Hand-over from today's visit. The customer is a specialist machine builder who sells to small factories through dealers. They want a six-axis industrial robot arm that stands on the floor beside lathes and mills and loads them two shifts a day. They plan 300 a year.

What it has to do:
- Carry 20 kg, gripper included, with the centre of mass up to 100 mm ahead of the tool face.
- Reach 1,790 mm from the base axis to the wrist centre.
- Turn at least 300° on its foot, and also serve a conveyor 1.3 m directly behind it.
- Move the three main axes at 170°/s or more, the next two at 350°/s and the last at 550°/s.
- Return to a point within 0.05 mm.
- Weigh no more than 260 kg, which is what the dealers' lifting gear takes.

What it meets:
- Tools fit ISO 9409-1-50-4-M6.
- The floor plates have four M16 anchors on a 280 mm square.
- A separate cabinet, on three-phase 380 V and 5 kVA, feeds the arm.
- Grippers need 6 bar air, brought through the arm as far as the elbow.

The air carries coolant mist and fine chips, so IP54. Every axis must hold its load when the power drops. If a main axis runs into the end of its travel at full speed, the dealer must be able to put the robot right on site.

Dealers' fitters have hand tools and no measuring equipment, yet must be able to set the zero positions again after a repair. Robots may stand in a dealer's store for six months and must still know their position when switched on.

The customer machines and assembles in house. They have no gear grinder, and 300 a year won't carry permanent moulds.

The designer's answer:

**What 20 kg at full reach asks of the joints**

I set the shoulder 150 mm ahead of the base axis, the lower arm at 780 mm and the forearm at 850 mm, raised 135 mm over the elbow. Reach is 150 + 780 + √(850² + 135²) = 1,791 mm.

My mass estimates are 45 kg for the lower arm, 29 for the elbow, 20 for the forearm and 7 for the wrist. With the forearm level, the elbow holds (20 × 1.095 + 7 × 0.90 + 20 × 0.55 + 29 × 0.055) × 9.81 = 400 N m. The raised masses make that about 408 N m at the worst angle. The stretched shoulder holds 408 + (76 × 0.78 + 45 × 0.39) × 9.81 = 1,160 N m. These two figures govern the design.

**Getting behind the foot**

A parallel linkage could keep the elbow's motor and reducer, 13 kg, at the shoulder and relieve it of 13 × 0.78 × 9.81 = 100 N m. But a linkage locks when its bars line up, so the elbow could not pass through straight. I put the drive in the elbow, which then travels 265°. The arm goes over the top and reaches 780 + 861 − 150 = 1,491 mm behind the base axis. The base can then keep one plain fixed stop and turn ±170°.

The lower arm stands on one side only. A fork would need a second bearing at each joint. The shoulder reducer's own bearings are rated for 3,430 N m, above the 2,940 N m that the base drive can put through them sideways.

**A free centre in the foot**

Cables looped outside the base would catch on machines, so they rise through the base axis. That calls for a hollow reducer with its motor beside it. A 22-tooth pinion drives an 85-tooth gear of module 2, at 107 mm centres, round a tube of 54 mm bore.

Without a gear grinder the teeth run as hobbed and hardened, and only the bores and seats are ground. Backlash of 0.2 mm allows 0.2 / (2 × tan 20°) = 0.27 mm of centre error, against about 0.2 mm from fits and run-out.

**Six drives, axis by axis**

All motors are bought servo units for 6,500 r/min with brake and absolute encoder. Cycloidal reducers serve axes 1 to 4 and strain wave units axes 5 and 6.

- Base: ratio 142. The motor gives 11.1 × 142 = 1,580 N m and the reducer is rated at 1,176. The stretched arm tilts its bearings with 1,160 + 121 × 0.15 × 9.81 = 1,340 N m, and with 3,430 at the shoulder's peak torque, against 3,920.
- Shoulder: ratio 145. It needs 1,160 N m; the motor gives 1,610 and the reducer 1,225.
- Elbow: ratio 126. It needs 408 N m; the motor gives 605 and the reducer 412.
- Roll: ratio 59. It needs 52 N m with the wrist bent; the motor gives 141 and the reducer 98.
- Bend: ratio 80. It needs 52 N m; the motor gives 102 and the reducer 63.
- Flange: ratio 50. The motor gives 63 N m and the reducer 39.

The fastest motor is that of the bend axis: 410°/s × 80 / 6 = 5,470 r/min.

**Wrist motors in the fork**

Both wrist motors could sit at the elbow and drive through nested shafts. They weigh 1.5 kg each and lie 685 and 620 mm ahead of the elbow, so moving them would save only 1.5 × 9.81 × 1.305 = 19 N m. Long nested shafts would bring bearings and twist for that. The motors stay crosswise in the forearm, with toothed belts under the side covers. A cross shaft and a pair of bought spiral mitre gears take the last axis round the corner.

The roll motor lies beside its axis and drives by a 15 mm belt, which pulls 245 / 27 / 0.0382 = 238 N at peak.

**Iron up to the elbow, aluminium beyond it**

The elbow has 4 N m in hand, so nothing ahead of it may be heavy. Elbow housing, hood, forearm, side covers and wrist body are A356. Base, turret and lower arm are ductile iron, which is stiffer and takes the stop loads.

At 300 a year, without permanent moulds, all of these are sand cast. That asks for draft, cores with openings to carry them, and 3 mm of stock on machined faces. The lower arm is a hollow box with 8 mm walls.

Collar, forearm flange and tool flange are turned from C45, and the wrist shafts from 42CrMo4. Flat covers are laser cut.

**Hitting the end stop**

A rigid stop would pass the blow into castings and reducers. The base and shoulder instead run against 22 mm pins of 42CrMo4 in polyurethane sleeves. At a flow stress of 900 MPa such a pin bends at 22³ / 6 × 900 = 1.6 kN m, and bending it by 40° takes 1.1 kJ. It then comes out by a puller thread.

At the shoulder the pin presses the arm's lug with 1.6 kN m / 21 mm = 76 kN. At the root that is 76,000 × 22 / 7,320 = 230 MPa, which the iron bears and A356 would not. The elbow runs against a soft aluminium ring, which is crushed and renewed.

**Thirteen lines through turning joints**

Six power cables, six encoder cables and an air hose pass a split, sealed frame in the base. They fill about a fifth of the tube's area. Four of them serve the base and shoulder motors and end at the turret. The other nine loop round the shoulder, run inside the lower arm and loop again into the elbow. Four leads go on through the roll axis.

I estimate 0.70, 0.78, 0.77 and 0.66 m free to twist at axes 1 to 4. The roll axis is the worst: 200° / 0.66 m = 303° a metre, within the cable's 360°. The air hose ends at the elbow's rear cover.

**Assembly and repair**

The arm goes together from the foot up: base, reducer, turret, lower arm, elbow, forearm, wrist, then harness and covers. The wrist's leads part at four plugs behind the elbow's rear cover, so the forearm comes off without opening the wrist.

With the lower arm upright and the forearm level, a 6 mm gauge pin fits across every joint, and the encoders are set there. A lithium cell in the connector plate keeps the turn counts and is changed from outside.

**Check against the brief**

- Payload: to be tested. The worst elbow angle uses 408 of 412 N m, on estimated masses, and the shoulder 1,160 of 1,225. The masses must be worked out before release; if they grow, the elbow needs a larger reducer.
- Reach: met, 1,791 mm.
- Turning: met, 340° against 300°. Behind the foot: met, 1,491 mm against 1,300.
- Speeds: met by the gearing, at 170°/s for the base, which is capped there, 190 and 210 for shoulder and elbow, and 410 and 620°/s beyond them. With 20 kg at full stretch they aren't shown: lifting at 170°/s takes 1,160 × 2.97 = 3.4 kW of the shoulder motor's 3.5, so its torque curve must be checked.
- Repeatability: to be tested from one side. From both sides it is missed, because the base gears' slack alone is about 0.12 mm at the tool. The handbook therefore has programs come to each taught point by the same moves every time, the base's turn included. That stays open: if the buyer can't work so, the base needs a sprung, split pinion.
- Mass: not shown, as the 235 kg of 260 are estimated; the model's pieces must be added up.
- Tool flange and anchors: met, with four M6 on a 50 mm circle and four 18 mm holes on a 280 mm square.
- Supply: to be tested. The motors' ratings add up to 10 kW, so 5 kVA relies on them not all working hard at once. Shoulder and elbow alone can take 3.4 + 1.2 = 4.6 kW, so the draw over a loading cycle must be worked out first.
- Air: met, by a 6 mm hose for 6 bar to the elbow's rear cover.
- IP54: to be tested. The cable tube is open at the top, but leads only into a drained drum; the connector box is sealed off.
- Holding without power: met while the belts are whole. The shoulder brake gives 20 × 145 = 2,900 N m, the elbow's 1,008 and the bend axis's 160. Axes 4 to 6 are held through belts, so a torn belt lets them go. The handbook therefore has belts renewed every 8,000 hours, about two years of two shifts, until tests give a better figure. It also has wrist and tool propped before anyone reaches under them.
- End stops: to be tested. Stretched out, arm and load have about 190 kg m² round the base axis, and rotor and gears add some 50. At 197°/s they would bring 240 × 3.44² / 2 = 1,420 J and bend the base's pin beyond 40°. The controller therefore caps the base at 170°/s, which still meets the brief and leaves 240 × 2.97² / 2 = 1,060 J against the pin's 1,100. That is close for estimated masses, and a trial crash must show how far the pin bends. The shoulder's blow tilts the base reducer with up to 76 kN × 0.135 m = 10 kN m, against 3,920 N m. Its maker must allow that, or the stops must be softer. Axes 4 to 6 have software limits only.
- Zero setting: met with the pin; how closely it repeats is to be tested. Unplugging the wrist loses the turn counts of axes 5 and 6.
- Six months' storage: met, 2.4 Ah / 0.3 mA = 8,000 hours.
- Two-shift life of harness, belts and reducers: to be tested.

design.py (build123d, millimetres) builds the pieces and their assembly, and ends with product, the parts list, where each made piece names the folder of its shop programs. Its other words: bodies: what moves as one, the first standing still; joins: how the copies of a body hold; joints: a tree, each at 0 in the pose drawn; couples: gears, screws, belts and cables; cables: drawn only; order: each copy with the way it comes from, and how far; show: about six seconds of the product at work; stands: false if it is held, hung or bolted down; mounted: what a wall, door or bench holds; yearly: how many are made in a year; spec: the ratings, loads, sizes and flows of such a product; drives: what moves each axis; tools: tool points with their payload; unit: two parts of one bought reducer or screw; tolerances: datums, sizes and fits that matter, by piece. Part 1 of 5:

FILE: design.py
"""Six-axis industrial arm: 20 kg payload, 1,790 mm reach. The forearm points to -x, the shoulder and elbow motors to -y."""
import functools
import math
from bisect import bisect
from collections import namedtuple
from itertools import accumulate

from build123d import *

X, Y, Z, O = Vector(1, 0, 0), Vector(0, 1, 0), Vector(0, 0, 1), Vector(0, 0, 0)
UP = (Align.CENTER, Align.CENTER, Align.MIN)

# ---------------------------------------------------------------- axes
SHOULDER_AHEAD, SHOULDER_HIGH = 150, 390
ARM_LENGTH = 780
ARM_SIDE = 100  # the lower arm's flat face, from the middle plane
ROLL_HIGH = 135  # axis 4 over axis 3
FOREARM_LENGTH = 850
FLANGE_AHEAD = 145  # tool face from the wrist centre
SHOULDER = Vector(-SHOULDER_AHEAD, 0, SHOULDER_HIGH)
ELBOW = SHOULDER + Z * ARM_LENGTH
ROLL = Z * ROLL_HIGH  # axis 4 in the elbow housing
WRIST = ELBOW + ROLL - X * FOREARM_LENGTH
# The controller keeps these ranges, and keeps the forearm off the base; axes 1 to 3 have buffers just beyond them.
RANGES = {"base": (-170, 170), "shoulder": (-105, 155), "elbow": (-85, 180), "roll": (-200, 200), "bend": (-130, 130), "flange": (-455, 455)}

# ---------------------------------------------------------------- shop sizes
STOCK, DRAFT, LEAD_IN = 3, 1.5, 0.5  # on machined faces of castings; degrees; chamfer of seats
EDGE_BREAK = 0.5  # round the machined faces of castings, where a hand meets them
PLAY, WIDE_PLAY = 0.03, 0.08  # taken off a pilot, and off that of a cycloidal reducer
TIGHT, SNUG = 0.02, 0.01  # grip of a large bearing or a dowel, and of a small bearing
FLOAT = 0.5  # axial room of a floating bearing
SHIM = 0.5  # DIN 988 rings, chosen at assembly: they set the mitre gears' mesh and the end play of their bearings
ZERO_PIN, ZERO_DEEP = 6, 8  # in the drawn pose a gauge pin enters a pair of holes or notches across each joint, and the encoders are set there
PITCH = {3: 0.5, 4: 0.7, 5: 0.8, 6: 1, 8: 1.25, 10: 1.5, 12: 1.75}
TAP_DRILL = {3: 2.5, 4: 3.3, 5: 4.2, 6: 5, 8: 6.8, 10: 8.5, 12: 10.2}
CLEAR = {3: 3.4, 4: 4.5, 5: 5.5, 6: 6.6, 8: 9, 10: 11, 12: 13.5}
HEAD = {3: 5.5, 4: 7, 5: 8.5, 6: 10, 8: 13, 10: 16, 12: 18}  # ISO 4762
SOCKET = {3: 2.5, 4: 3, 5: 4, 6: 5, 8: 6, 10: 8, 12: 10}
SINK = {4: 8, 5: 10, 6: 11, 8: 15, 10: 18, 12: 20}  # counterbores
POINT = 140  # carbide drills
KEYS = {14: (5, 3, 2.3), 19: (6, 3.5, 2.8)}  # DIN 6885 by shaft: width, depth in the shaft, depth in the hub

# ---------------------------------------------------------------- bought units
# Servo motors: the flange face is z = 0, the shaft points down, the sockets to +x. Insides
Motor = namedtuple("Motor", "frame case plate pilot spigot pcd screw shaft shoulder stub end_screw rotor stack body brake cap length")
MOTOR_130 = Motor(130, 120, 12, 110, 5, 145, 8, 19, 23, 40, 6, 70, 80, 138, 166, 78, 205)
MOTOR_100 = Motor(100, 99, 10, 95, 6, 115, 8, 19, 12, 35, 6, 54, 62, 112, 140, 82, 177)
MOTOR_80 = Motor(80, 80, 8, 70, 3, 90, 6, 19, 12, 29, 6, 42, 48, 88, 112, 70, 135)
MOTOR_60 = Motor(60, 60, 7, 50, 3, 70, 5, 14, 12.5, 25, 5, 32, 40, 70, 92, 54, 111)
# Reducers: the flange seats on z = 0, the body reaches 'below' and 'above' it, the output face lies at 'face'. Insides
Reducer = namedtuple("Reducer", "flange thick pcd count screw body below above output face out_pcd out_count out_screw out_depth ratio")
REDUCER_1 = Reducer(250, 20, 233, 9, 10, 199, 14, 53, 172, 59, 142, 9, 12, 0, 36.75)  # hollow cycloidal; the case turns
REDUCER_2 = Reducer(224, 26, 206, 16, 10, 186, 24, 38, 160, 46, 128, 12, 12, 20, 145)  # cycloidal
REDUCER_3 = Reducer(161, 22, 149, 16, 6, 135, 22, 32, 112, 40, 78, 8, 10, 19, 126)  # cycloidal
REDUCER_4 = Reducer(147, 14, 134, 8, 6, 110, 32.5, 24, 86, 25, 68, 6, 8, 13, 27)  # hollow cycloidal, closed, with an input shaft for a pulley
REDUCER_5 = Reducer(110, 8, 98, 12, 4, 86, 11, 11, 72, 20, 45, 8, 5, 9, 80)  # flat strain wave, size 25; the flange seats on its output side
REDUCER_6 = Reducer(86, 27, 76, 8, 4, 86, 0, 32, 60, 36, 44, 8, 4, 9, 50)  # compact strain wave, size 25
Bearing = namedtuple("Bearing", "bore outer width")
CENTRE_BEARING, TRUNNION_BEARING = Bearing(80, 100, 10), Bearing(50, 65, 7)
CROSS_BEARING, BEVEL_BEARING = Bearing(17, 35, 10), Bearing(25, 47, 12)  # 6003, 6005
TUBE_SEAL, COLLAR_SEAL, CROSS_SEAL, FLANGE_SEAL = Bearing(60, 80, 8), Bearing(130, 150, 10), Bearing(17, 30, 7), Bearing(60, 80, 8)
CIRCLIPS = {35: (1.5, 37, 1.6), 47: (1.75, 49.5, 1.85)}  # DIN 472: thickness, groove, groove width
O_RINGS = {"motor 130": 114, "motor 100": MOTOR_100.pilot, "case 1": 204, "carrier 1": 160, "tube": 58, "case 2": 188, "output 2": 100, "case 3": 135.5, "output 3": 56,
           "forearm": 78, "output 5": 60, "trunnion": 52, "housing 6": 60, "output 6": 28}  # bores
CORD, CORD_GROOVE, GROOVE_WIDTH = 2, 1.6, 2.5
GASKET, SQUEEZED = 1, 0.8  # flat gaskets, free and fitted
GLAND_THREAD, GLAND_PITCH, GLAND_BORE, GLAND_STUB, GLAND_INSERT = 36, 1.5, 29, 10, (6, 23)
ARM_GROMMET_HOLE, ARM_GROMMET_RIM, ARM_GROMMET_LIP, BUSH_D, BUSH_RIM = 50, 60, 3, 32, 2
PLUG_THREAD, PLUG_PITCH, GREASE_WAY = 10, 1, 9  # DIN 906
END_WASHERS = {5: (18, 2), 6: (22, 3)}  # by screw: diameter, thickness; M5 to DIN 440, M6 hardened
# Their 0.2 mm of backlash bears 0.27 mm of centre error, against 0.15 from the fits and 0.05 of run-out; it is 0.2 arcminutes at axis 1.
Gear = namedtuple("Gear", "module teeth width backlash")
CENTRE_GEAR, BASE_PINION = Gear(2, 85, 14, 0.1), Gear(2, 22, 18, 0.1)
MITRE, MITRE_SPIRAL, MITRE_BACK, MITRE_FRONT = Gear(2, 20, 10, 0.1), 35, 30, 14  # ground spiral teeth for 10.8 m/s; its faces from the apex
MITRE_LEAD = -200  # the bevel shaft turns as it goes into mesh
KEY_LENGTH = 10
INPUT_GAP, INPUT_WEB = 2, 10  # in the input gears, ahead of the motor's shaft
Belt = namedtuple("Belt", "length width pulley_width driven driving")  # pitch length; teeth of its two pulleys
BELT_PITCH, PULLEY_FLANGE = 5, 1.2  # HTD 5M
ROLL_BELT, BEND_BELT, FLANGE_BELT = Belt(300, 15, 18, 48, 22), Belt(450, 9, 13, 24, 24), Belt(580, 9, 13, 24, 24)

# ---------------------------------------------------------------- base
FOOT, FOOT_CORNER, FOOT_PAD, FOOT_UNDER, FOOT_TOP = 336, 20, 104, 6, 24
ANCHOR_SQUARE, ANCHOR_HOLE, ANCHOR_SEAT, FLOOR_PIN = 280, 18, 34, 12
BASE_PARTING, BASE_WALL = 14, 10
DRUM_R, DRUM_TOP, NECK_R, NECK_TOP = 152, 114, 113, 175
DUCT_HALF, DUCT_TOP, BOX_FRONT, BOX_REAR, BOX_TOP = 118, 110, 186, 252, 132
DUCT_STEP_FRONT, DUCT_STEP_HALF, DUCT_STEP_TOP = 150, 84, 115
LABEL_AT, LABEL_SIZE, LABEL_THICK = (195, 76), (90, 50), 1  # the rating plate: x and z; its lettering is left off
BOX_MIDDLE, BOX_OPENING = 73, (204, 80)
DECK_UNDER, DECK_TOP, DECK_PILOT = DRUM_TOP - BASE_WALL, 137, 4
GALLERY_D, GALLERY_FLOOR, OUTLET_ANGLE, OUTLET_HIGH = 100, 123, 90, 128.5  # old grease leaves here, under reducer 1
# The stop of axis 1 is a tough pin that bends in a crash and is then renewed: its plastic moment of 1.6 kN m takes 1.1 kJ in 40 degrees, at 45 kN on the lug.
STOP_RADIUS, STOP_PIN, STOP_SUNK, STOP_SEAT, STOP_TOP, STOP_PULLER = 145, 22, 50, 140, 194, 8
STOP_BOSS_R, STOP_BLOCK_HALF, STOP_BLOCK_TOP, SLEEVE_D, SLEEVE_HIGH = 22, 32, 172, 28, 24
ZERO_1, ZERO_1_THICK = X.rotate(Axis.Z, 41) * 134, 20
TUBE_BORE, TUBE_FLANGE, TUBE_FLANGE_THICK, TUBE_PCD, TUBE_TOP = 54, 82, 5, 72, 262
TUBE_SEAT = GALLERY_FLOOR - TUBE_FLANGE_THICK
TUBE_WAY, TUBE_SPIGOT, TUBE_STEP = O_RINGS["tube"], 4, O_RINGS["tube"] - 0.1 + 2 * GROOVE_WIDTH
DRAIN_AT, EARTH_BOSS, EARTH_BOSS_R = Vector(-60, 0, FOOT_UNDER), Vector(206, 40, 108), 9
# A bulkhead parts the drained drum from the sealed box; all lines pass it in a split entry frame, which also grips them
BULKHEAD_FRONT, BULKHEAD_REAR = 143, 159
ENTRY_AT, ENTRY_SIZE, ENTRY_THICK, ENTRY_WINDOW, ENTRY_HOLES = Vector(BULKHEAD_REAR - STOCK, 46, 66), (98, 58), 17, (66, 38), (83, 32)
ENTRY_POWER = [(20, -11, 10), (20, 11, 10), (-14, 0, 8), (-4, 12, 6), (-4, -12, 6), (-2, 0, 6)]  # y, z, diameter
ENTRY_ENCODERS = [(9, 0, 5), (28, 0, 5), (-24, 11, 5), (-27, 0, 5), (-24, -11, 5), (-14, -13, 5)]
ENTRY_AIR = (-14, 13, 6)
PLATE_SIZE, PLATE_THICK, PLATE_DRAW = (228, 110), 3, 150  # the loops in the box let the wired plate come off so far
BOARD_AT, BOARD_SIZE, BOARD_CORNER, BOARD_HOLES, BOARD_THICK = Vector(BULKHEAD_REAR, -56, 67), (88, 60), 2, (80, 52), 1.6
# Standoffs of the board
STANDOFF_M = 3  # both threads, major diameter
STANDOFF_PITCH = 0.5  # thread pitch
STANDOFF_L = 12  # length of the hexagon, the height that it gives
STANDOFF_STUD = 6  # stud length
STANDOFF_AF = 5.5  # width across flats
STANDOFF_DEPTH = 6  # female thread depth
SIGNAL_HEADER, CELL_HEADER, ENCODER_HEADERS, HEADER_HIGH = (-33, 8), (27, 20), [(u, -15) for u in range(-20, 35, 10)], 8  # on the board
POWER_SOCKET_AT, SIGNAL_SOCKET_AT, CELL_AT, AIR_INLET_AT, AIR_OUTLET_AT, EARTH_AT = (-42, 16), (50, 13), (86, -22), (-20, -26), (20, -30), (18, -26)  # on their plates
POWER_FLANGE, POWER_HOLES, POWER_WINDOW, POWER_HIGH = (113, 43), (103, 32), (86, 35), 27  # bulkhead housing of a heavy-duty connector, size 16B
SIGNAL_FLANGE, SIGNAL_HOLES, SIGNAL_BARREL, SOCKET_FLANGE_THICK, SOCKET_DEEP = 50, (40, 40), 36, 4, 16
CELL_D, CELL_LENGTH, HOLDER_THREAD, HOLDER_DEEP, HOLDER_HIGH, CAP_THREAD = 14.5, 50.5, 20, 54, 7, 17  # an AA cell, changed from outside
UNION_THREAD, UNION_LENGTH, EARTH_STUD, EARTH_WASHER, LUG_OUT, LUG_HIGH = 12, 18, 5, 0.6, 11, 10

# ---------------------------------------------------------------- turret
TURRET_UNDER = DECK_TOP + REDUCER_1.face
RING_R, RING_TOP, HUB_R, HUB_TOP = 135, 244, 58, 256
# The hub's top rises from the pad of motor 1 to the gusset, and spreads the shoulder's moment over the roof of the gear room
HUB_SLOPE, HUB_MIDDLE, HUB_CREST, HUB_WAY_TOP = 20, 270, 294, 284
RELIEF_SIDE, RELIEF_SLOPE = 98, ((-40, 238), (48, 202))  # the ring falls away and ends under the arm, which may overrun its rear stop by 7 degrees
STOP_LUG_HALF, STOP_LUG_RADII, STOP_LUG_UNDER = 10.5, (130, 167), 176
CENTRE_GEAR_UNDER, CENTRE_GEAR_PILOT, CENTRE_SHAFT, CENTRE_PCD, CENTRE_STEM, CENTRE_BORE = 215, 2, 112, 100, 78, 64
GEAR_ROOM, GEAR_ROOM_TOP, CENTRE_BEARING_AT, PINION_ROOM, PINION_FLOOR = 180, 232, 231, 54, 203
MOTOR_1_ANGLE, MOTOR_1_SEAT, MOTOR_PAD = -8, 255, 132
NEAR_CASE_SCREWS, FAR_CASE_SCREWS, CASE_SCREW_SEAT, SCALLOP = (-60, -75, -105, -135), (34, 48, 90, 112, 131), 214, 32  # angles; all clear of motor 1 and of the arm
CASE_SCREW_ANGLES = NEAR_CASE_SCREWS + FAR_CASE_SCREWS
DISC_R, DISC_RIM, DISH_R, DISH_FLOOR, DISC_FACE, DISC_WEB = 120, -16, 103, -3, 58, 12
MOTOR_2_SEAT = -48
EAR_REAR, EAR_TOP, EAR_HALF, EAR_HOLE = 4, 506, 9, 34
CLIP_BORE, CLIP_D, CLIP_WIDTH, CLIP_FOOT, CLIP_SCREW_AT = 23.5, 30, 15, 2, 22
CLIP_RUN = [Vector(x, DISC_FACE + CLIP_D / 2, z) for x, z in ((0, 292), (-80, 243))]  # the harness passes the clip along this line
LEAD_CLIP_SEAT = Vector(-32, -12, 312)  # a smaller clip holds the leads of motors 1 and 2
# The shoulder's stops are two pins like that of axis 1. In a crash the loaded arm's 0.8 kJ, 1.0 with the rotor, bend one by 35 degrees at 76 kN, which is 230 MPa in the lug.
SHOULDER_STOP_RADIUS, ARM_LUG, ARM_LUG_HIGH = 135, (34, 38), 22  # the lug across and along the arm
SHOULDER_PIN_AT, SHOULDER_PIN_END, ABUTMENT_END = ARM_LUG[0] / 2 + SLEEVE_D / 2 + 1, ARM_SIDE - 2, DISC_FACE - 1  # from the lug's middle at the end of the range; y; y
ABUTMENT = [(104, -2, 3), (158, 5, 18), (156, 61, 16), (96, 64, 3)]  # the boss of each pin, along and across the arm
ZERO_2_RADIUS, ZERO_2_ANGLE, ZERO_3_RADIUS, ZERO_3_ANGLE, ZERO_EAR_R, ZERO_EAR_THICK = 131, -37.5, 122, 114, 11, 14
# height; from and to along x; from and to along y; fullness
GUSSET = [(204, -118, -20, -74, 74, 2.6), (218, -156, -24, -76, 78, 2.8), (238, -200, -30, -58, 63, 3), (262, -230, -34, -36, 55, 3.4), (300, -250, -38, -17, 54, 4), (350, -260, -44, -10, 52, 4)]
GUSSET_ROOM, GUSSET_WINDOWS, GUSSET_WINDOW = [(-138, 265, 12), (-128, 244, 17), (-66, 268, 14)], ((-122, 252), (-82, 264)), 24

# ---------------------------------------------------------------- lower arm: origin on axis 2 in its flat face
ARM_HUB_R, ARM_HEAD_R, ARM_THICK, ARM_BACK_R, ARM_WALL, ARM_PARTING = 115, 90, 58, 46, 8, 6
ARM_OUTLINE = [(0, 0, ARM_HUB_R), (400, 170, -300), (334, 690, -250), (0, ARM_LENGTH, ARM_HEAD_R), (-334, 690, -250), (-400, 170, -300)]
ARM_PADS, ARM_RECESS, ARM_RELIEF, ARM_RELIEF_D, ARM_WEB, HEAD_WEB = 68, 4, 5.5, 44, 22, 18
FEED_RIB = 50  # its width at the root
HUB_PAD = [(0, 0, 106), (70, 100, 30), (-70, 100, 30)]
Hatch = namedtuple("Hatch", "at opening cover pcd count")
HUB_HATCH, MIDDLE_HATCH, HEAD_HATCH = Hatch(0, 156, 188, 174, 8), Hatch(400, 66, 98, 84, 4), Hatch(ARM_LENGTH, 100, 126, 114, 6)
COVER_THICK, REAR_COVER_R = 2, 85
HEAD_PAD_HALF, HEAD_PAD_DOWN, HEAD_PAD_TOP, KNOB_AT, KNOB_R = 64, 110, 63, (50, ARM_LENGTH - 72), 12  # a pad with two bosses for the user's hoses
# The elbow's stop is a soft aluminium ring on a cushioned peg. In a crash a lug sinks 10 mm into it, which takes 0.3 kJ at 45 kN at most, and the ring is renewed.
ELBOW_STOP_RADIUS, STOP_PEG, STOP_PEG_HIGH, STOP_RING, STOP_RING_BORE, STOP_BACKING = 118, 26, 12, 56, 32, 18
LUG_R, LUG_END, LUG_PLAY = 11, 98.5, 2.5  # the elbow housing's stop lugs; their ends pass the lower arm and are faced
BUNDLE_AT, LEADS_AT, BUNDLE_LOW, BUNDLE_RING, BUNDLE_IN_ARM, BUNDLE_LOOP = 10, -13, 55, 8.5, ARM_SIDE + 36.5, 250  # the harness
# The eight lines round the power cable of motor 3: angle, diameter. In the gland and the arm's bushes they spread, and each has a sealing hole of its own
STRANDS = {"encoder 4": (0, 5), "encoder 5": (45, 5), "encoder 6": (90, 5), "power 5": (135, 6), "power 6": (180, 6), "power 4": (225, 6), "air": (270, 6), "encoder 3": (315, 5)}
CORE_D, SEAL_RING = 8, 10
BEND, LANE_RING, LANE_ASIDE, LANE_END = 3.2, 6.5, 4, 470  # the least bend in diameters; the wrist's leads fan round axis 4, give way to motor 4, and leave it so far from the wrist
TURRET_STRANDS = [(5.2, 0, 10), (-5.2, 0, 10), (0, 5.6, 5), (0, -5.6, 5)]  # power and encoder cables of motors 1 and 2, about their middle: x, y, diameter
CLIP_WALL = (CLIP_D - CLIP_BORE) / 2
LEAD_CLIP_HIGH = max(y + d / 2 for _, y, d in TURRET_STRANDS) + CLIP_WALL

# ---------------------------------------------------------------- elbow housing: origin on axis 3 in the middle plane
BARREL_FRONT, BARREL_REAR, BARREL_R, BARREL_REAR_R = -254, 96, 82, 86
BARREL_ROOM_R, BARREL_OPENING, ROLL_SEAT, ROLL_WALL = 74, 120, -217, -198
BOSS_R, BOSS_NEAR, BOSS_FAR, RECESS_R, MOTOR_3_SEAT, BOSS_WEB = 90, -100, 64, 80, -45, -18
BARREL_WEB, WEB_RUN_OUT = [(-80, -20), (-80, 90), (-146, 90), (-131, 36, 40), (-128, -2, 8)], Vector(42, -66, 0)  # the web under the barrel blends into the boss on the near side
HOOD_FRONT, HOOD_REAR, HOOD_HALF, HOOD_SEAT, HOOD_DEEP, HOOD_WALL, HOOD_ROOF = -205, 122, 47, -68, 38, 4, 5
WINDOW_FRONT, WINDOW_REAR, WINDOW_HALF, NOTCH_FRONT, NOTCH_HALF = -166, 64, 42, -191, 28
SILL_REAR, SILL_DEEP, SILL_TOP = -65, 30, ROLL_HIGH - WINDOW_HALF - 1  # a rib inside the window's lower edge takes the forearm's side loads to the boss
TOP_PADS, TOP_PAD_D, TOP_PAD_HIGH = (-77, 43), 32, 95
LEAD_HOLE, LEAD_HOLE_D, LEADS_3 = Vector(71, BOSS_NEAR, 70), 24, [(-3.5, 2, 8), (5, -1, 5)]  # it passes a plug of 17 beside a cable of 5; the cables of motor 3 in it: x, z, diameter
GLAND_SEAT = Vector(-132, 88, ROLL_HIGH)  # clear of the lower arm when the elbow's stop is crushed
FEED_LAND = 71  # from axis 4 to the lands inside the barrel, through which its wall is fed as it freezes
MOTOR_4_SEAT, BRACKET_THICK, BRACKET_HALF, BRACKET_INNER, BRACKET_OUTER, LEG_FRONT, LEG_THICK = -145, 10, 40, -19, -100, -189, 12
ROLL_INPUT, ROLL_INPUT_D, ROLL_INPUT_PCD, ROLL_BORE, ROLL_RECESS, ROLL_RECESS_DEEP = 39.5, 54, 45, 31, 36, 3.5
ROLL_PULLEY_HUB_D, ROLL_PULLEY_PILOT, ROLL_PULLEY_SUNK = 62, 2.5, 5
BRACKET_PIN, BRACKET_PIN_LENGTH, BRACKET_PIN_SUNK, BRACKET_PIN_PULLER = 6, 24, 8, (4, 6)  # ISO 8735: drawn by their threads before motor 4 slides back
MOTOR_4_SCREW, MOTOR_4_TRAVEL = 5, 0.8  # motor 4 slides so far each way on its screws to tension the belt
ROLL_TUBE_D, ROLL_TUBE_BORE, ROLL_TUBE_FLANGE, ROLL_TUBE_PCD, ROLL_TUBE_THICK, ROLL_TUBE_LENGTH = 29, 25, 53, 44, 4, 102
# The wrist's four leads part at plugs behind the rear cover, so that belt, reducer 4 and forearm come off without them being drawn
PLUG_PLATE_AT, PLUG_PCD, PLUG_MIDDLE, PLUG_ANGLES, POST_ANGLE, POST_R, POST_THICK = 20, 96, 66, (-40.5, -13.5, 13.5, 40.5), 65, 7, 16
LINK_D, LINK_THREAD, LINK_BACK, LINK_STUB, LINK_SEAT, LINK_END = 15, 12, 20, 16, 8, 44  # M12 connectors to IEC 61076-2, from the plate
COLLAR_REAR, COLLAR_FRONT, COLLAR_PCD, COLLAR_PILOT, COLLAR_WEB = -255, -274, 146, 116, 9.5
MARKS_AT, MARK_D, MARK_DEEP = (-244, -264, -284), 4, 2  # three dots on barrel, collar and forearm flange stand in a row at the zero of axis 4
FOREARM_FLANGE_THICK, FOREARM_PCD, FOREARM_BORE = 16, 98, 76
FOREARM_PILOT, FOREARM_SPIGOT, FOREARM_FLANGE_BORE, FOREARM_RING_AT = O_RINGS["forearm"] + 2 * CORD, 9, 70, 3  # a spigot with an O-ring centres and seals the forearm
FOREARM_REAR = FOREARM_LENGTH + COLLAR_FRONT - FOREARM_FLANGE_THICK

# ---------------------------------------------------------------- forearm and wrist: origin at the wrist centre
CHEEK_R, CHEEK_REAR, CHEEK_REAR_R = 68, 255, 55
CHEEK_INNER, CHEEK_FLOOR, CHEEK_FACE, CHEEK_RIM, SLOT_END = 50, 62, 84, 11, 123  # the slot stays as cast, and clears the nose at both ends of axis 5
# along x; half width; half height; fullness
FOREARM_SKIN = [(100, 76, 66, 3.2), (150, 80, 72, 3.2), (200, 80, 73, 3), (260, 77, 70, 2.7), (320, 68, 64, 2.3), (390, 60, 60, 2), (480, 59, 59, 2), (FOREARM_REAR + 6, 60, 60, 2)]
FOREARM_ROOM = [(130, 52, 56, 4), (180, 52, 62, 4), (260, 52, 60, 3.6), (320, 52, 55, 2.6), (390, 52, 52, 2), (480, 52, 52, 2), (538, 52, 52, 2)]
HANGER_AT, HANGER_HALF, HANGER_UNDER, HANGER_EYE = 315, 10, 37.3, (12, 43, 51)  # the wrist motors' cables are tied up here
HANGER_ROW = [(y, 34, d) for y, d in ((-8.5, 5), (-3, 6), (3, 6), (8.5, 5))]  # y, z, diameter
TIE, SERVICE_LOOP_AT, SERVICE_LOOP_SIDES = (7.6, 1.5), 301, (-31, -22, 22, 31)
CHEEK_PLUG_ANGLE, CHEEK_PLUG_SIDE = 35, -70  # over a sight hole to the belt of axis 6
ZERO_5_RADIUS, ZERO_5_ANGLE = 62, 165
SIDE_COVER_DEEP, SIDE_COVER_WALL, SIDE_COVER_BOSS, SIDE_COVER_BOSS_R, SIDE_COVER_SEAT = 15, 4, 2.5, 48, 6
MOTOR_WINDOW, MOTOR_PLATE, MOTOR_PLATE_THICK, MOTOR_PLATE_SLOTS, SLOT_TRAVEL = (68, -34, 44), (98, 64), 5, (82, 48), 4
PULLEY_SEAT = CHEEK_FLOOR + MOTOR_60.shoulder
WRIST_HALF, WRIST_HUB_R, WRIST_R, WRIST_NECK, WRIST_FRONT = 47, 50, 63, 70, 95
WRIST_ROOM, WRIST_WEB, BEVEL_SHOULDER, BEVEL_SPAN, REDUCER_6_SEAT = 56, 33, 40, 20, 80
TRUNNION_INNER, TRUNNION_FLANGE, TRUNNION_THICK, TRUNNION_BEARING_AT, TRUNNION_END = 32, 76, 7, 60, 73.5
CROSS_BEARING_AT, CROSS_SPAN, TRUNNION_RING_AT, RING_LEAD_IN = 36.5, 19.5, 38, 1.5
WRIST_PORT_ANGLE, WRIST_PORT_SIDE = 40, 10
WAVE_HUB, WAVE_RECESS, OUTPUT_6_BORE = 15, 19, 20  # a screw and washer hold the wave generator of axis 6 on its shaft
NOSE_FRONT, NOSE_PCD, NOSE_SEAL_AT, NOSE_SEAT, NOSE_POCKET, NOSE_POCKET_AT = 134, 108, 117, 103, 16, 55
TOOL_RIM, TOOL_RIM_THICK, TOOL_PCD, TOOL_RECESS, TOOL_PIN = 63, 8, 50, 31.5, 6  # ISO 9409-1-50-4-M6
TOOL_RIM_BAND, TOOL_RECESS_BAND = -0.046, 0.025  # h8 and H7; both are ground to the middle of their band
TOOL_SPIGOT, TOOL_WEB = 24, 9


# ================================================================ helpers
def plane(at, way, across=None):
    return Plane(Vector(at), x_dir=across or (X if abs(way.X) < 0.5 else Y), z_dir=way)


def place(at, way=Z, turn=0, across=None):
    return plane(at, way, across).location * Rot(0, 0, turn)


def side_view(y=0):
    """The plane at y whose sketch coordinates are x and z."""
    return Plane.XZ.offset(-y)


def polar(r, angle):
    return r * math.cos(math.radians(angle)), r * math.sin(math.radians(angle))


def ring(at, way, pcd, count, start=0):
    """Points on a bolt circle; count is their number or their angles."""
    angles = [start + 360 * k / count for k in range(count)] if isinstance(count, int) else count
    return [plane(at, way).from_local_coords(polar(pcd / 2, a)) for a in angles]


def corners(at, way, width, height):
    return [plane(at, way).from_local_coords((u * width / 2, v * height / 2)) for u, v in ((1, 1), (-1, 1), (-1, -1), (1, -1))]


def polygon(points, on=Plane.XY):
    """A sketch through points; a third number rounds that corner."""
    with BuildSketch(on) as sketch:
        with BuildLine():
            Polyline(*[p[:2] for p in points], close=True)
        make_face()
        for u, v, r in [p for p in points if len(p) > 2]:
            fillet(sketch.vertices().sort_by_distance((u, v, 0))[0], r)
    return sketch.sketch


def tangents(circles):
    """The straight runs of a band laid anticlockwise round circles (x, y, r); a negative r is a hollow."""
    runs = []
    for (x0, y0, r0), (x1, y1, r1) in zip(circles, circles[1:] + circles[:1]):
        out = math.atan2(y1 - y0, x1 - x0) - math.acos((r0 - r1) / math.hypot(x1 - x0, y1 - y0))
        runs.append(((x0 + r0 * math.cos(out), y0 + r0 * math.sin(out)), (x1 + r1 * math.cos(out), y1 + r1 * math.sin(out))))
    return runs


def band(circles, on=Plane.XY, grow=0):
    """The sketch inside that band."""
    runs = tangents([(x, y, r + grow) for x, y, r in circles])
    with BuildSketch(on) as sketch:
        with BuildLine():
            for (a, b), (c, _) in zip(runs, runs[1:] + runs[:1]):
                Line(a, b)
                TangentArc(b, c, tangent=Vector(b) - Vector(a))
        make_face()
    return sketch.sketch


def frame(x0, x1, y0, y1, r):
    """The corner circles of a rounded rectangle."""
    return [(x1 - r, y0 + r, r), (x1 - r, y1 - r, r), (x0 + r, y1 - r, r), (x0 + r, y0 + r, r)]


def spin(profile, at=O, way=Z, mode=Mode.ADD):
    """Revolves a profile of (radius, height) about the axis through at."""
    axis = plane(at, way)
    revolve(polygon(profile, Plane(axis.origin, x_dir=axis.x_dir, z_dir=-axis.y_dir)), Axis(at, way), mode=mode)


def bore(at, way, d, depth, lead=LEAD_IN):
    """A flat-bottomed seat in the face at 'at' that looks along way."""
    mouth = [(d / 2, -lead), (d / 2 + lead, 0)] if lead else [(d / 2, 0)]
    spin([(0, -depth), (d / 2, -depth), *mouth, (0, 0)], at, way, Mode.SUBTRACT)


def faced(at, way, d):
    """Takes the stock off a round face."""
    bore(Vector(at) + way * 3 * STOCK, way, d, 3 * STOCK, 0)


# The outer edges of the machined faces that lie in the plane through 'at' and look along way, from x = start on.
Rim = namedtuple("Rim", "at way start", defaults=(-math.inf,))


def rim_edges(part, rim):
    faces = [face for face in part.faces().filter_by(GeomType.PLANE) if face.normal_at().get_angle(rim.way) < 0.1 and abs((face.center() - rim.at).dot(rim.way)) < 0.01]
    return [edge for face in faces for edge in face.outer_wire().edges() if edge.center().X > rim.start]


def break_rims(builder, *rims):
    for rim in rims:
        chamfer(rim_edges(builder.part, rim), EDGE_BREAK)


def break_round(at, way, d, over=0.3):
    """Breaks the outer edge of a round face."""
    spin([(d / 2 - EDGE_BREAK, 0), (d / 2 + over, -EDGE_BREAK - over), (d / 2 + over, 0)], at, way, Mode.SUBTRACT)


def break_seats(points, way, d):
    """Breaks the edges that spot faces and counterbores leave in a flat, cast face."""
    for at in points:
        bore(at, way, d, 2 * EDGE_BREAK, EDGE_BREAK)


def lump(sketch, way, ahead, behind=0, edge=0, taper=DRAFT):
    """A casting's body drawn from a sketch on the parting, with draft both ways and rounded edges."""
    with BuildPart() as part:
        for towards, amount in ((way, ahead), (-way, behind)):
            if amount:
                face = sketch.face() if sketch.face().normal_at().dot(towards) > 0 else -sketch.face()
                extrude(face, amount, taper=taper)
                if 0 < edge < amount:
                    fillet(part.faces().sort_by(Axis(O, towards))[-1].edges(), edge)
    return part.part


def ridge(at, way, pull, reach=150, above=20):
    """Gives an end face that lies along the pull its draft, falling both ways from the parting."""
    drop = reach * math.tan(math.radians(1))
    sketch = polygon([(0, 0), (-drop, reach), (above, reach), (above, -reach), (-drop, -reach)], Plane(Vector(at), x_dir=way, z_dir=way.cross(pull)))
    extrude(sketch, reach, both=True, mode=Mode.SUBTRACT)


def section(x, y0, y1, z0, z1, n):
    """A rounded outline across x, widest at z = 0 and leaning in from there by the draft. n: 2 an ellipse, 6 nearly square."""
    y, half, edges = (y0 + y1) / 2, (y1 - y0) / 2, []
    for high in (z1, z0):
        lean = math.tan(math.radians(DRAFT)) * abs(high)
        turns = [k * math.pi / 400 for k in range(401)]
        rise = [abs(math.sin(t)) ** (2 / n) if 0 < k < 400 else 0 for k, t in enumerate(turns)]
        fine = [Vector(x, y + (half - lean * r) * math.copysign(abs(math.cos(t)) ** (2 / n), math.cos(t)), high * r) for t, r in zip(turns, rise)]
        run = [0, *accumulate((b - a).length for a, b in zip(fine, fine[1:]))]
        spots = [(bisect(run, s := run[-1] * k / 12) - 1, s) for k in range(1, 12)]
        points = [fine[0], *(fine[i] + (fine[i + 1] - fine[i]) * ((s - run[i]) / (run[i + 1] - run[i])) for i, s in spots), fine[-1]]
        ways = [Vector(0, -lean, way * high).normalized() * (run[-1] / 12) for way in (1, -1)]
        edges.append(Edge.make_spline(points, ways, parameters=list(range(13)), scale=False))
    return Wire(edges)


def flowing(rows, on=Plane.XY, count=16):
    """A smooth solid lofted through rows (x, y0, y1, z0, z1, n), resampled evenly on curves that never overshoot them."""
    steps = [b[0] - a[0] for a, b in zip(rows, rows[1:])]
    rates = [[(v - u) / h for u, v in zip(a, b)] for a, b, h in zip(rows, rows[1:], steps)]
    slopes = [rates[0], *([2 * p * q / (p + q) if p * q > 0 else 0 for p, q in zip(a, b)] for a, b in zip(rates, rates[1:])), rates[-1]]
    sections = []
    for i in range(count):
        s, k = i * sum(steps) / (count - 1), 0
        while k < len(steps) - 1 and s > steps[k]:
            s, k = s - steps[k], k + 1
        t, h = s / steps[k], steps[k]
        row = [(1 + 2 * t) * (1 - t) ** 2 * a + t * (1 - t) ** 2 * h * p + t * t * (3 - 2 * t) * b + t * t * (t - 1) * h * q for a, b, p, q in zip(rows[k], rows[k + 1], slopes[k], slopes[k + 1])]
        sections.append(on * section(*row))
    return Solid.make_loft(sections)


def flank(gear, teeth, height):
    """Half the thickness of an involute tooth, as an angle, at a height over the pitch circle."""
    pitch, pressure = gear.module * teeth / 2, math.radians(20)
    here = math.acos(min(1, pitch * math.cos(pressure) / (pitch + height)))
    return (math.pi * gear.module / 2 - gear.backlash) / (2 * pitch) + math.tan(pressure) - pressure - math.tan(here) + here


def spur(gear, z=0):
    """The sketch of a spur gear with a tooth on +x."""
    pitch = gear.module * gear.teeth / 2
    root, tip = -1.25 * gear.module, gear.module
    base = max(pitch * (math.cos(math.radians(20)) - 1), root)

    def at(k, side, height):
        return polar(pitch + height, 360 * k / gear.teeth + side * math.degrees(flank(gear, gear.teeth, height)))

    edges = []
    for k in range(gear.teeth):
        for side in (-1, 1):
            edges.append(Edge.make_three_point_arc(*[at(k, side, h) for h in (base, (2 * base + tip) / 3, tip)]))
            if base > root:
                edges.append(Edge.make_line(at(k, side, root), at(k, side, base)))
        edges.append(Edge.make_three_point_arc(at(k, -1, tip), at(k, 0, tip), at(k, 1, tip)))
        edges.append(Edge.make_three_point_arc(at(k, 1, root), at(k + 0.5, 0, root), at(k + 1, -1, root)))
    return Pos(0, 0, z) * Face(Wire(edges))


def pitch_radius(teeth):
    return teeth * BELT_PITCH / (2 * math.pi)


def belt_span(belt):
    """The distance between a belt's pulleys."""
    free = belt.length - (belt.driven + belt.driving) * BELT_PITCH / 2
    return (free + math.sqrt(free ** 2 - 8 * (pitch_radius(belt.driven) - pitch_radius(belt.driving)) ** 2)) / 4


def keyway(shaft, z0, z1):
    """A keyed bore along z, the keyway on +x."""
    width, _, hub = KEYS[shaft]
    with BuildSketch(Plane.XY.offset(z0)) as sketch:
        Circle(shaft / 2)
        Rectangle(shaft / 2 + hub, width, align=(Align.MIN, Align.CENTER))
    extrude(sketch.sketch, z1 - z0, mode=Mode.SUBTRACT)


def key_sketch(shaft, z, length):
    """The outline of a DIN 6885 A key on the floor of its seat, on the +x side of a shaft along z."""
    width, deep, _ = KEYS[shaft]
    with BuildSketch(Plane((shaft / 2 - deep, 0, z), x_dir=Z, z_dir=X)) as sketch:
        SlotOverall(length, width)
    return sketch.sketch


# A pattern of holes. points lie on the face that the drill enters, which looks along way.
Holes = namedtuple("Holes", "kind points way d depth through pitch sink sunk", defaults=(False, 0, 0, 0))


def tapped(points, way, size, depth, through=False, pitch=0):
    return Holes("tap", points, way, size, depth, through, pitch or PITCH[size])


def drilled(points, way, d, depth, through=True, sink=0, sunk=0):
    return Holes("drill", points, way, d, depth, through, 0, sink, sunk)


def reamed(points, way, d, depth, through=False):
    return Holes("ream", points, way, d, depth, through)


def spotted(points, way, d, depth):
    return Holes("spot", points, way, d, depth)


def plugged(points, way, depth=10, through=False):
    return tapped(points, way, PLUG_THREAD, depth, through, PLUG_PITCH)


def moved(points, by):
    return [p + by for p in points]


def first_drill(holes):
    """Diameter and full depth of the drill that opens these holes."""
    if holes.kind == "tap":
        return TAP_DRILL[holes.d] if holes.pitch == PITCH.get(holes.d) else holes.d - holes.pitch, holes.depth + (0 if holes.through else math.ceil(2.5 * holes.pitch))
    if holes.kind == "ream":
        return round(holes.d - (0.2 if holes.d <= 13 else 0.5), 1), holes.depth + (0 if holes.through else 1.5)
    return holes.d, holes.depth


def drill(*patterns):
    for holes in patterns:
        d, depth = first_drill(holes)
        point = 0 if holes.through or holes.kind == "spot" else d / 2 / math.tan(math.radians(POINT / 2))
        mouth = [(holes.sink / 2, 0), (holes.sink / 2, -holes.sunk), (holes.d / 2, -holes.sunk)] if holes.sink else [(holes.d / 2, 0)]
        floor = [(d / 2, -holes.depth), (d / 2, -depth)] if depth > holes.depth else []
        with BuildPart() as tool:
            spin([(0, 0), *mouth, (holes.d / 2, -holes.depth), *floor, (0, -depth - point)])
        with Locations(*[place(p, holes.way) for p in holes.points]):
            add(tool.part, mode=Mode.SUBTRACT)


# A notch for the gauge pin in the face at 'at', which looks along way; it runs out toward 'out'.
Notch = namedtuple("Notch", "at way out depth length", defaults=(12,))


def cut_notch(notch):
    with BuildSketch(plane(notch.at, notch.way, notch.out)) as sketch:
        with Locations((notch.length / 2, 0)):
            SlotCenterToCenter(notch.length, ZERO_PIN)
    extrude(sketch.sketch, notch.depth, dir=-notch.way, mode=Mode.SUBTRACT)


def cord_groove(name, z, way):
    """The face groove of an O-ring."""
    r = O_RINGS[name] / 2
    spin([(r - 0.1, 0), (r + GROOVE_WIDTH, 0), (r + GROOVE_WIDTH, -CORD_GROOVE), (r - 0.1, -CORD_GROOVE)], Z * z, way, Mode.SUBTRACT)


def pipe(outer, inner, z0, z1, edge=0, mode=Mode.ADD):
    """A ring or disc along z with broken outer edges."""
    rim = [(outer / 2 - edge, z0), (outer / 2, z0 + edge), (outer / 2, z1 - edge), (outer / 2 - edge, z1)] if edge else [(outer / 2, z0), (outer / 2, z1)]
    spin([(inner / 2, z0), *rim, (inner / 2, z1)], mode=mode)


# ================================================================ base
PLATE_SCREWS = [Vector(BOX_REAR, y, BOX_MIDDLE + z) for y in (-106, -36, 36, 106) for z in (-48, 48)]
ANCHORS = corners(Z * FOOT_TOP, Z, ANCHOR_SQUARE, ANCHOR_SQUARE)
OUTLET_WAY = X.rotate(Axis.Z, OUTLET_ANGLE)
OUTLET = OUTLET_WAY * (NECK_R + 2) + Z * OUTLET_HIGH
STOP_AT = Vector(-STOP_RADIUS, 0, STOP_SEAT)
BASE_HOLES = {
    "anchor seats": spotted(ANCHORS, Z, ANCHOR_SEAT, 2),
    "anchor holes": drilled(moved(ANCHORS, -Z * FOOT_TOP), -Z, ANCHOR_HOLE, FOOT_TOP),
    "floor pin holes": reamed([Vector(-148, y, 0) for y in (-100, 100)], -Z, FLOOR_PIN, FOOT_TOP, True),
    "jacking threads": tapped([Vector(x, y, 0) for x in (-102, 102) for y in (-150, 150)], -Z, 10, FOOT_TOP, True),
    "carrier threads": tapped(ring(Z * DECK_TOP, Z, REDUCER_1.out_pcd, REDUCER_1.out_count), Z, REDUCER_1.out_screw, 21),
    "tube threads": tapped(ring(Z * TUBE_SEAT, Z, TUBE_PCD, 3), Z, 4, 9),
    "stop pin hole": reamed([STOP_AT], Z, STOP_PIN, STOP_SUNK),
    "zero hole": reamed([ZERO_1 + Z * STOP_BLOCK_TOP], Z, ZERO_PIN, ZERO_DEEP),
    "grease way": drilled([OUTLET], OUTLET_WAY, GREASE_WAY, NECK_R + 3 - GALLERY_D / 2),
    "outlet thread": plugged([OUTLET], OUTLET_WAY, 12),
    "entry threads": tapped(corners(ENTRY_AT, X, *ENTRY_HOLES), X, 4, 7),
    "standoff threads": tapped(corners(BOARD_AT, X, *BOARD_HOLES), X, STANDOFF_M, STANDOFF_STUD + 1),
    "drain": drilled([DRAIN_AT], -Z, 8, BASE_WALL),  # for what drips down the open cable tube
    "earth thread": tapped([EARTH_BOSS], X, EARTH_STUD, 10),
    "plate threads": tapped(PLATE_SCREWS, X, 5, 9),
}
BASE_RIMS = {"pads": Rim(O, -Z), "neck": Rim(Z * NECK_TOP, Z), "connector box": Rim(X * BOX_REAR, X)}


@functools.cache
def base_body():
    half, parting = FOOT / 2, Plane.XY.offset(BASE_PARTING)
    with BuildPart() as body:
        spin([(0, BASE_PARTING), (DRUM_R, BASE_PARTING), (DRUM_R - 3, DRUM_TOP, 7), (NECK_R + 1.5, DRUM_TOP, 5), (NECK_R, NECK_TOP + STOCK), (0, NECK_TOP + STOCK)])
        add(lump(band(frame(-half, half, -half, half, FOOT_CORNER), parting), Z, FOOT_TOP - BASE_PARTING, BASE_PARTING - FOOT_UNDER, 3))
        for anchor in ANCHORS:
            x, y = (math.copysign(half - 2 - FOOT_PAD / 2, v) for v in (anchor.X, anchor.Y))
            add(lump(band(frame(x - FOOT_PAD / 2, x + FOOT_PAD / 2, y - FOOT_PAD / 2, y + FOOT_PAD / 2, FOOT_CORNER - 2), Plane.XY.offset(FOOT_UNDER + 3)), -Z, FOOT_UNDER + 3 + STOCK))
        add(lump(band(frame(60, BOX_REAR - 20, -DUCT_HALF, DUCT_HALF, 10), parting), Z, DUCT_TOP - BASE_PARTING, edge=6))  # cable duct
        add(lump(band(frame(DUCT_STEP_FRONT, BOX_FRONT + 20, -DUCT_STEP_HALF, DUCT_STEP_HALF, 10), Plane.XY.offset(DUCT_TOP - 2)), Z, DUCT_STEP_TOP - DUCT_TOP + 2, edge=3))
        add(lump(band(frame(BOX_FRONT, BOX_REAR + 2 * STOCK, -DUCT_HALF, DUCT_HALF, 9), parting), Z, BOX_TOP - BASE_PARTING, edge=4))  # connector box
        add(lump(band(frame(96, 110, -DUCT_HALF - 5, DUCT_HALF + 5, 6), parting), Z, DUCT_TOP - BASE_PARTING - 3, edge=3))  # rib between drum and duct
        add(lump(band(frame(-STOP_LUG_RADII[0], -90, -STOP_BLOCK_HALF, STOP_BLOCK_HALF, 9), parting), Z, STOP_BLOCK_TOP - BASE_PARTING, edge=2, taper=1))  # stop block
        add(lump(band(frame(-STOP_RADIUS - STOP_BOSS_R, -110, 4 - STOP_BLOCK_HALF, STOP_BLOCK_HALF - 4, STOP_BOSS_R), parting), Z, STOP_SEAT - BASE_PARTING, edge=3, taper=1))  # boss of the stop pin
        add(lump(band([(p.X, p.Y, ZERO_EAR_R) for p in (ZERO_1, ZERO_1.normalized() * (NECK_R - 2))], parting), Z, STOP_BLOCK_TOP - BASE_PARTING, edge=2, taper=1))  # post of the zero hole
        spin([(0, DECK_TOP + DECK_PILOT + STOCK), (REDUCER_1.body / 2 - 1, DECK_TOP + DECK_PILOT + STOCK), (REDUCER_1.body / 2, 180), (0, 180)], mode=Mode.SUBTRACT)
    return body.part


@functools.cache
def base_room():
    """The cored drum and box, with their two mouths."""
    floor, half = FOOT_UNDER + BASE_WALL, DUCT_HALF - BASE_WALL - 2
    duct = frame(-half, half, FOOT_TOP + 1, DUCT_TOP - BASE_WALL, 10)
    with BuildPart() as room:
        spin([(0, floor), (DRUM_R - BASE_WALL - 1, floor, 8), (DRUM_R - BASE_WALL - 3, DECK_UNDER, 8), (TUBE_WAY / 2 - STOCK, DECK_UNDER), (TUBE_WAY / 2 - STOCK, DECK_TOP + DECK_PILOT + STOCK), (0, DECK_TOP + DECK_PILOT + STOCK)])
        spin([(0, -STOP_SUNK - 14), (STOP_BOSS_R - 2, -STOP_SUNK - 14, 10), (STOP_BOSS_R, 0), (0, 0)], STOP_AT, Z, Mode.SUBTRACT)
        extrude(band(duct, Plane.YZ.offset(60)), BULKHEAD_FRONT - 60)
        extrude(band(entry_outline(ENTRY_WINDOW, 3), Plane.YZ.offset(BULKHEAD_FRONT)), BULKHEAD_REAR - BULKHEAD_FRONT)
        extrude(band(duct, Plane.YZ.offset(BULKHEAD_REAR)), BOX_FRONT + BASE_WALL + 2 - BULKHEAD_REAR)
        extrude(band(frame(-half, half, FOOT_TOP + 1, BOX_TOP - BASE_WALL, 10), Plane.YZ.offset(BOX_FRONT + BASE_WALL + 2)), BOX_REAR - BOX_FRONT - BASE_WALL - 18)
        extrude(band(box_opening(), Plane.YZ.offset(BOX_REAR - 20)), 20 + 2 * STOCK)
        spin([(0, BOX_FRONT - EARTH_BOSS.X), (EARTH_BOSS_R, BOX_FRONT - EARTH_BOSS.X), (EARTH_BOSS_R, 0), (0, 0)], EARTH_BOSS, X, Mode.SUBTRACT)
    return room.part


def box_opening():
    return frame(-BOX_OPENING[0] / 2, BOX_OPENING[0] / 2, BOX_MIDDLE - BOX_OPENING[1] / 2, BOX_MIDDLE + BOX_OPENING[1] / 2, 8)


def centred(size, r, u=0, v=0):
    return frame(u - size[0] / 2, u + size[0] / 2, v - size[1] / 2, v + size[1] / 2, r)


def entry_outline(size, r):
    return centred(size, r, ENTRY_AT.Y, ENTRY_AT.Z)


ENTRY_SEAT = entry_outline([size + 4 for size in ENTRY_SIZE], 11)

def make_base():
    with BuildPart() as base:
        add(base_body())
        add(base_room(), mode=Mode.SUBTRACT)
        split(bisect_by=Plane.XY)
        split(bisect_by=Plane.YZ.offset(BOX_REAR), keep=Keep.BOTTOM)
        faced(Z * NECK_TOP, Z, 2 * NECK_R + 4)
        bore(Z * NECK_TOP, Z, REDUCER_1.body + 6, NECK_TOP - DECK_TOP - DECK_PILOT, 0)
        bore(Z * (DECK_TOP + DECK_PILOT), Z, REDUCER_1.output, DECK_PILOT)
        bore(Z * DECK_TOP, Z, GALLERY_D, DECK_TOP - GALLERY_FLOOR, 0)
        bore(Z * GALLERY_FLOOR, Z, TUBE_FLANGE, TUBE_FLANGE_THICK)
        bore(Z * TUBE_SEAT, Z, TUBE_STEP, CORD_GROOVE, 0)
        bore(Z * TUBE_SEAT, Z, TUBE_WAY, TUBE_SEAT - DECK_UNDER, 0)
        extrude(band(ENTRY_SEAT, Plane.YZ.offset(ENTRY_AT.X)), STOCK, mode=Mode.SUBTRACT)
        break_rims(base, *BASE_RIMS.values())
        break_seats(ANCHORS, Z, ANCHOR_SEAT)
        drill(*BASE_HOLES.values())
    return base.part


# ================================================================ turret
MOTOR_1_AT = Vector(*polar(CENTRE_GEAR.module * (CENTRE_GEAR.teeth + BASE_PINION.teeth) / 2, MOTOR_1_ANGLE), MOTOR_1_SEAT)
HOUSING_HALF, GATE_PAD = MOTOR_PAD / 2 - 4, Vector(MOTOR_1_AT.X + MOTOR_PAD / 2 + 2, 0, 222)
PORT_SEAT, PORT_SUNK = 14, 2  # spot faces of the grease plugs
BASE_PORTS = [Vector(MOTOR_1_AT.X + 18, MOTOR_1_AT.Y - HOUSING_HALF + PORT_SUNK, z) for z in (227, 210)]
SHOULDER_PORTS = [SHOULDER + Vector(0, DISH_FLOOR + PORT_SUNK, z) for z in (-79, 79)]
PORT_MOUTHS = moved(BASE_PORTS + SHOULDER_PORTS, -Y * PORT_SUNK)
CLIP_ACROSS = (CLIP_RUN[0] - CLIP_RUN[1]).normalized().cross(Y)
CLIP_SEAT = (CLIP_RUN[0] + CLIP_RUN[1]) / 2 - Y * CLIP_D / 2 + CLIP_ACROSS * CLIP_SCREW_AT
ZERO_2 = side_view().from_local_coords(polar(ZERO_2_RADIUS, ZERO_2_ANGLE))
# At each end of the shoulder's range: the way along the arm, and the way in which its lug moves on.
STOP_WAYS = [(along := Z.rotate(Axis.Y, -end), along.rotate(Axis.Y, -90 * side)) for end, side in zip(RANGES["shoulder"], (-1, 1))]
TURRET_HOLES = {
    "zero hole 1": reamed([ZERO_1 + Z * TURRET_UNDER], -Z, ZERO_PIN, ZERO_1_THICK, True),
    "zero hole 2": reamed([SHOULDER + ZERO_2 + Y * ABUTMENT_END], Y, ZERO_PIN, ZERO_DEEP),
    "stop pin holes": reamed([SHOULDER + along * SHOULDER_STOP_RADIUS + on * SHOULDER_PIN_AT + Y * ABUTMENT_END for along, on in STOP_WAYS], Y, STOP_PIN, STOP_SUNK),
    "lead clip thread": tapped([LEAD_CLIP_SEAT], -Y, 6, 12),
    "clip seat": spotted([CLIP_SEAT + Y * STOCK], Y, 24, STOCK),
    "clip thread": tapped([CLIP_SEAT], Y, 6, 12),
    "case screw holes": drilled(ring(Z * TURRET_UNDER, Z, REDUCER_1.pcd, CASE_SCREW_ANGLES), -Z, CLEAR[REDUCER_1.screw], CASE_SCREW_SEAT - TURRET_UNDER),
    "scallops": spotted(ring(Z * HUB_TOP, Z, REDUCER_1.pcd, NEAR_CASE_SCREWS), Z, SCALLOP, HUB_TOP - CASE_SCREW_SEAT),
    "case screw seats": spotted(ring(Z * HUB_TOP, Z, REDUCER_1.pcd, FAR_CASE_SCREWS), Z, SINK[REDUCER_1.screw] + 2, HUB_TOP - CASE_SCREW_SEAT),
    "motor 1 threads": tapped(ring(MOTOR_1_AT, Z, MOTOR_130.pcd, 4, 45), Z, MOTOR_130.screw, 15),
    "motor 2 threads": tapped(ring(SHOULDER + Y * MOTOR_2_SEAT, -Y, MOTOR_130.pcd, 4, 45), -Y, MOTOR_130.screw, 16),
    "reducer 2 threads": tapped(ring(SHOULDER + Y * DISC_FACE, Y, REDUCER_2.pcd, REDUCER_2.count), Y, REDUCER_2.screw, 22),
    "base port seats": spotted(moved(BASE_PORTS, -Y * 3), -Y, PORT_SEAT, 3),
    "base grease ways": drilled(BASE_PORTS, -Y, GREASE_WAY, 52),
    "base port threads": plugged(BASE_PORTS, -Y),
    "shoulder port seats": spotted(moved(SHOULDER_PORTS, -Y * 3), -Y, PORT_SEAT, 3),
    "shoulder grease ways": drilled(SHOULDER_PORTS, -Y, GREASE_WAY, 20),
    "shoulder port threads": plugged(SHOULDER_PORTS, -Y),
}
TURRET_RIMS = {"seat of reducer 1": Rim(Z * TURRET_UNDER, -Z), "seat of reducer 2": Rim(Y * DISC_FACE, Y), "seat of motor 2": Rim(Y * MOTOR_2_SEAT, -Y)}
MOTOR_1_RIM = Rim(MOTOR_1_AT, Z, MOTOR_1_AT.X - HOUSING_HALF)  # its front side runs into the hub


def at_stop(ways, outline):
    """An outline given along and across the arm at an end of its range, as (x, z)."""
    along, on = ways
    return [(p.X, p.Z, *r) for u, v, *r in outline for p in [SHOULDER + along * u + on * v]]


def motor_1_outline(half):
    x, y, lean = MOTOR_1_AT.X, MOTOR_1_AT.Y, 2.5
    return [(x + half + 1, 0), (x + half - lean + 1, y + half, 12), (x - half + lean - 1, y + half, 12), (x - half - 1, 0), (x - half + lean - 1, y - half, 12), (x + half - lean + 1, y - half, 12)]


@functools.cache
def turret_body():
    sx, sz, seat = SHOULDER.X, SHOULDER.Z, REDUCER_1.flange / 2 + 2
    with BuildPart() as housing:  # under motor 1
        extrude(polygon(motor_1_outline(HOUSING_HALF), Plane.XY.offset(TURRET_UNDER - 4)), MOTOR_1_SEAT - TURRET_UNDER - 10, dir=Z)
        loft([polygon(motor_1_outline(half), Plane.XY.offset(MOTOR_1_SEAT + z)) for half, z in ((HOUSING_HALF, -14), (MOTOR_PAD / 2, -9), (MOTOR_PAD / 2, 8))], ruled=True)
        ridge(Z * (MOTOR_1_SEAT + STOCK + 1), Z, Y, 200)
        ridge(Z * (TURRET_UNDER + 1), -Z, Y, 200)
    with BuildPart() as body:
        spin([(0, TURRET_UNDER - 8), (seat - 1, TURRET_UNDER - 8), (seat, TURRET_UNDER + 1.5), (RING_R, TURRET_UNDER + 3, 3), (RING_R, 211, 6), (98, 240, 20), (HUB_R + 2, RING_TOP + 2), (HUB_R, HUB_CREST), (0, HUB_CREST)])
        ridge(Z * (TURRET_UNDER - STOCK - 1.5), -Z, Y)
        ridge(Z * HUB_MIDDLE, Z.rotate(Axis.Y, HUB_SLOPE), Y, HUB_R + 7, HUB_CREST - RING_TOP)
        (x0, z0), (x1, z1) = RELIEF_SLOPE
        add(lump(polygon([(x0, z0), (x1, z1), (x1, STOP_LUG_UNDER), (RING_R, STOP_LUG_UNDER), (RING_R, HUB_TOP), (x0, HUB_TOP)], side_view(RELIEF_SIDE)), Y, 45, taper=-DRAFT), mode=Mode.SUBTRACT)
        add(lump(band(frame(ZERO_1.X - ZERO_EAR_R, ZERO_1.X + ZERO_EAR_R, TURRET_UNDER + 0.5, TURRET_UNDER + ZERO_1_THICK, 3), side_view(ZERO_1.Y - 3 * ZERO_EAR_R)), Y, 4 * ZERO_EAR_R - 2, edge=2, taper=1))  # ear of the zero hole
        add(housing.part)
        add(flowing(GUSSET, Plane(O, x_dir=Z, z_dir=Y), 12))
        spin([(0, DISC_RIM), (DISC_R - 1, DISC_RIM, 5), (DISC_R, 0), (DISC_R - 2, DISC_FACE + STOCK), (0, DISC_FACE + STOCK)], SHOULDER, Y)
        add(lump(polygon([(sx, EAR_TOP), (sx, sz - 30), (sx + DISC_R - 12, sz - 30), (EAR_REAR, EAR_TOP - 72, 40), (EAR_REAR, EAR_TOP, 20)], side_view()), Y, EAR_HALF, EAR_HALF, 4, 3))  # lifting ear
        spin([(0, -12), (EAR_HOLE / 2 + 2, -12), (EAR_HOLE / 2, 0), (EAR_HOLE / 2 + 2, 12), (0, 12)], Vector(EAR_REAR - 30, 0, EAR_TOP - 30), Y, Mode.SUBTRACT)
        for ways in STOP_WAYS:  # bosses of the shoulder's stop pins
            add(lump(polygon(at_stop(ways, ABUTMENT), side_view()), Y, ABUTMENT_END, -LEAD_CLIP_SEAT.Y, 2, 1))
        add(lump(polygon([(sx + 90, sz - 20), (sx + 90, sz - 150), (sx + 114, sz - 150), (sx + 122, sz - 70), (sx + 122, sz - 20)], side_view()), Y, DISC_FACE - 8, 8, 3))  # rear web
        add(lump(band(frame(MOTOR_1_AT.X + 40, GATE_PAD.X, GATE_PAD.Z - 15, GATE_PAD.Z + 15, 3), side_view()), Y, 19, 4, taper=1))  # pad for the gate
        spin([(0, -20), (13, -20), (10, STOCK), (0, STOCK)], CLIP_SEAT, Y)
        add(lump(band(frame(*STOP_LUG_RADII, STOP_LUG_UNDER, TURRET_UNDER + 12, 4), side_view()), Y, STOP_LUG_HALF, STOP_LUG_HALF, 2))  # stop lug of the base axis
        spin([(0, DISC_RIM - 30), (DISH_R + 9, DISC_RIM - 30), (DISH_R, DISC_RIM), (DISH_R - 8, DISH_FLOOR, 6), (0, DISH_FLOOR)], SHOULDER, Y, Mode.SUBTRACT)
        add(lump(band(frame(sx - MOTOR_PAD / 2 - 1, sx + MOTOR_PAD / 2 + 1, sz - MOTOR_PAD / 2 - 1, sz + MOTOR_PAD / 2 + 1, 14), side_view()), -Y, STOCK - MOTOR_2_SEAT))
        pilot, case, floor = MOTOR_130.pilot / 2 - STOCK, REDUCER_2.body / 2 - STOCK, DISC_FACE - REDUCER_2.below - 2
        spin([(0, MOTOR_2_SEAT - 5), (pilot, MOTOR_2_SEAT - 5), (pilot - 2, 0), (pilot - 1, DISC_WEB), (case - 3, DISC_WEB, 3), (case - 1.5, floor), (case, DISC_FACE + 5), (0, DISC_FACE + 5)], SHOULDER, Y, Mode.SUBTRACT)
    return body.part


@functools.cache
def turret_room():
    """The cored room of the centre gear."""
    seat, step, r, hole = REDUCER_1.body / 2 - STOCK, TURRET_UNDER + PILOT_1_DEEP - STOCK, GEAR_ROOM / 2 - STOCK, TUBE_SEAL.bore / 2 - 1
    with BuildPart() as room:
        spin([(0, TURRET_UNDER - 6), (seat, TURRET_UNDER - 6), (seat, step), (r, step), (r, GEAR_ROOM_TOP - STOCK, 3), (hole, GEAR_ROOM_TOP - STOCK), (hole, HUB_WAY_TOP - 2), (0, HUB_WAY_TOP - 2)])
    return room.part


def gusset_room():
    """The cored hollow of the gusset, with two windows on the far side."""
    with BuildPart() as room:
        add(lump(band(GUSSET_ROOM, side_view(10)), Y, 28, 26, 6))
        for x, z in GUSSET_WINDOWS:
            spin([(0, 20), (GUSSET_WINDOW / 2, 20), (GUSSET_WINDOW / 2, DISC_FACE + 4), (0, DISC_FACE + 4)], Vector(x, 0, z), Y)
    return room.part


PILOT_1_DEEP = REDUCER_1.below + 1
CENTRE_SEAT_DEEP = CENTRE_BEARING_AT + CENTRE_BEARING.width + FLOAT - GEAR_ROOM_TOP
TUBE_SEAL_AT = CENTRE_BEARING_AT + CENTRE_BEARING.width + 2
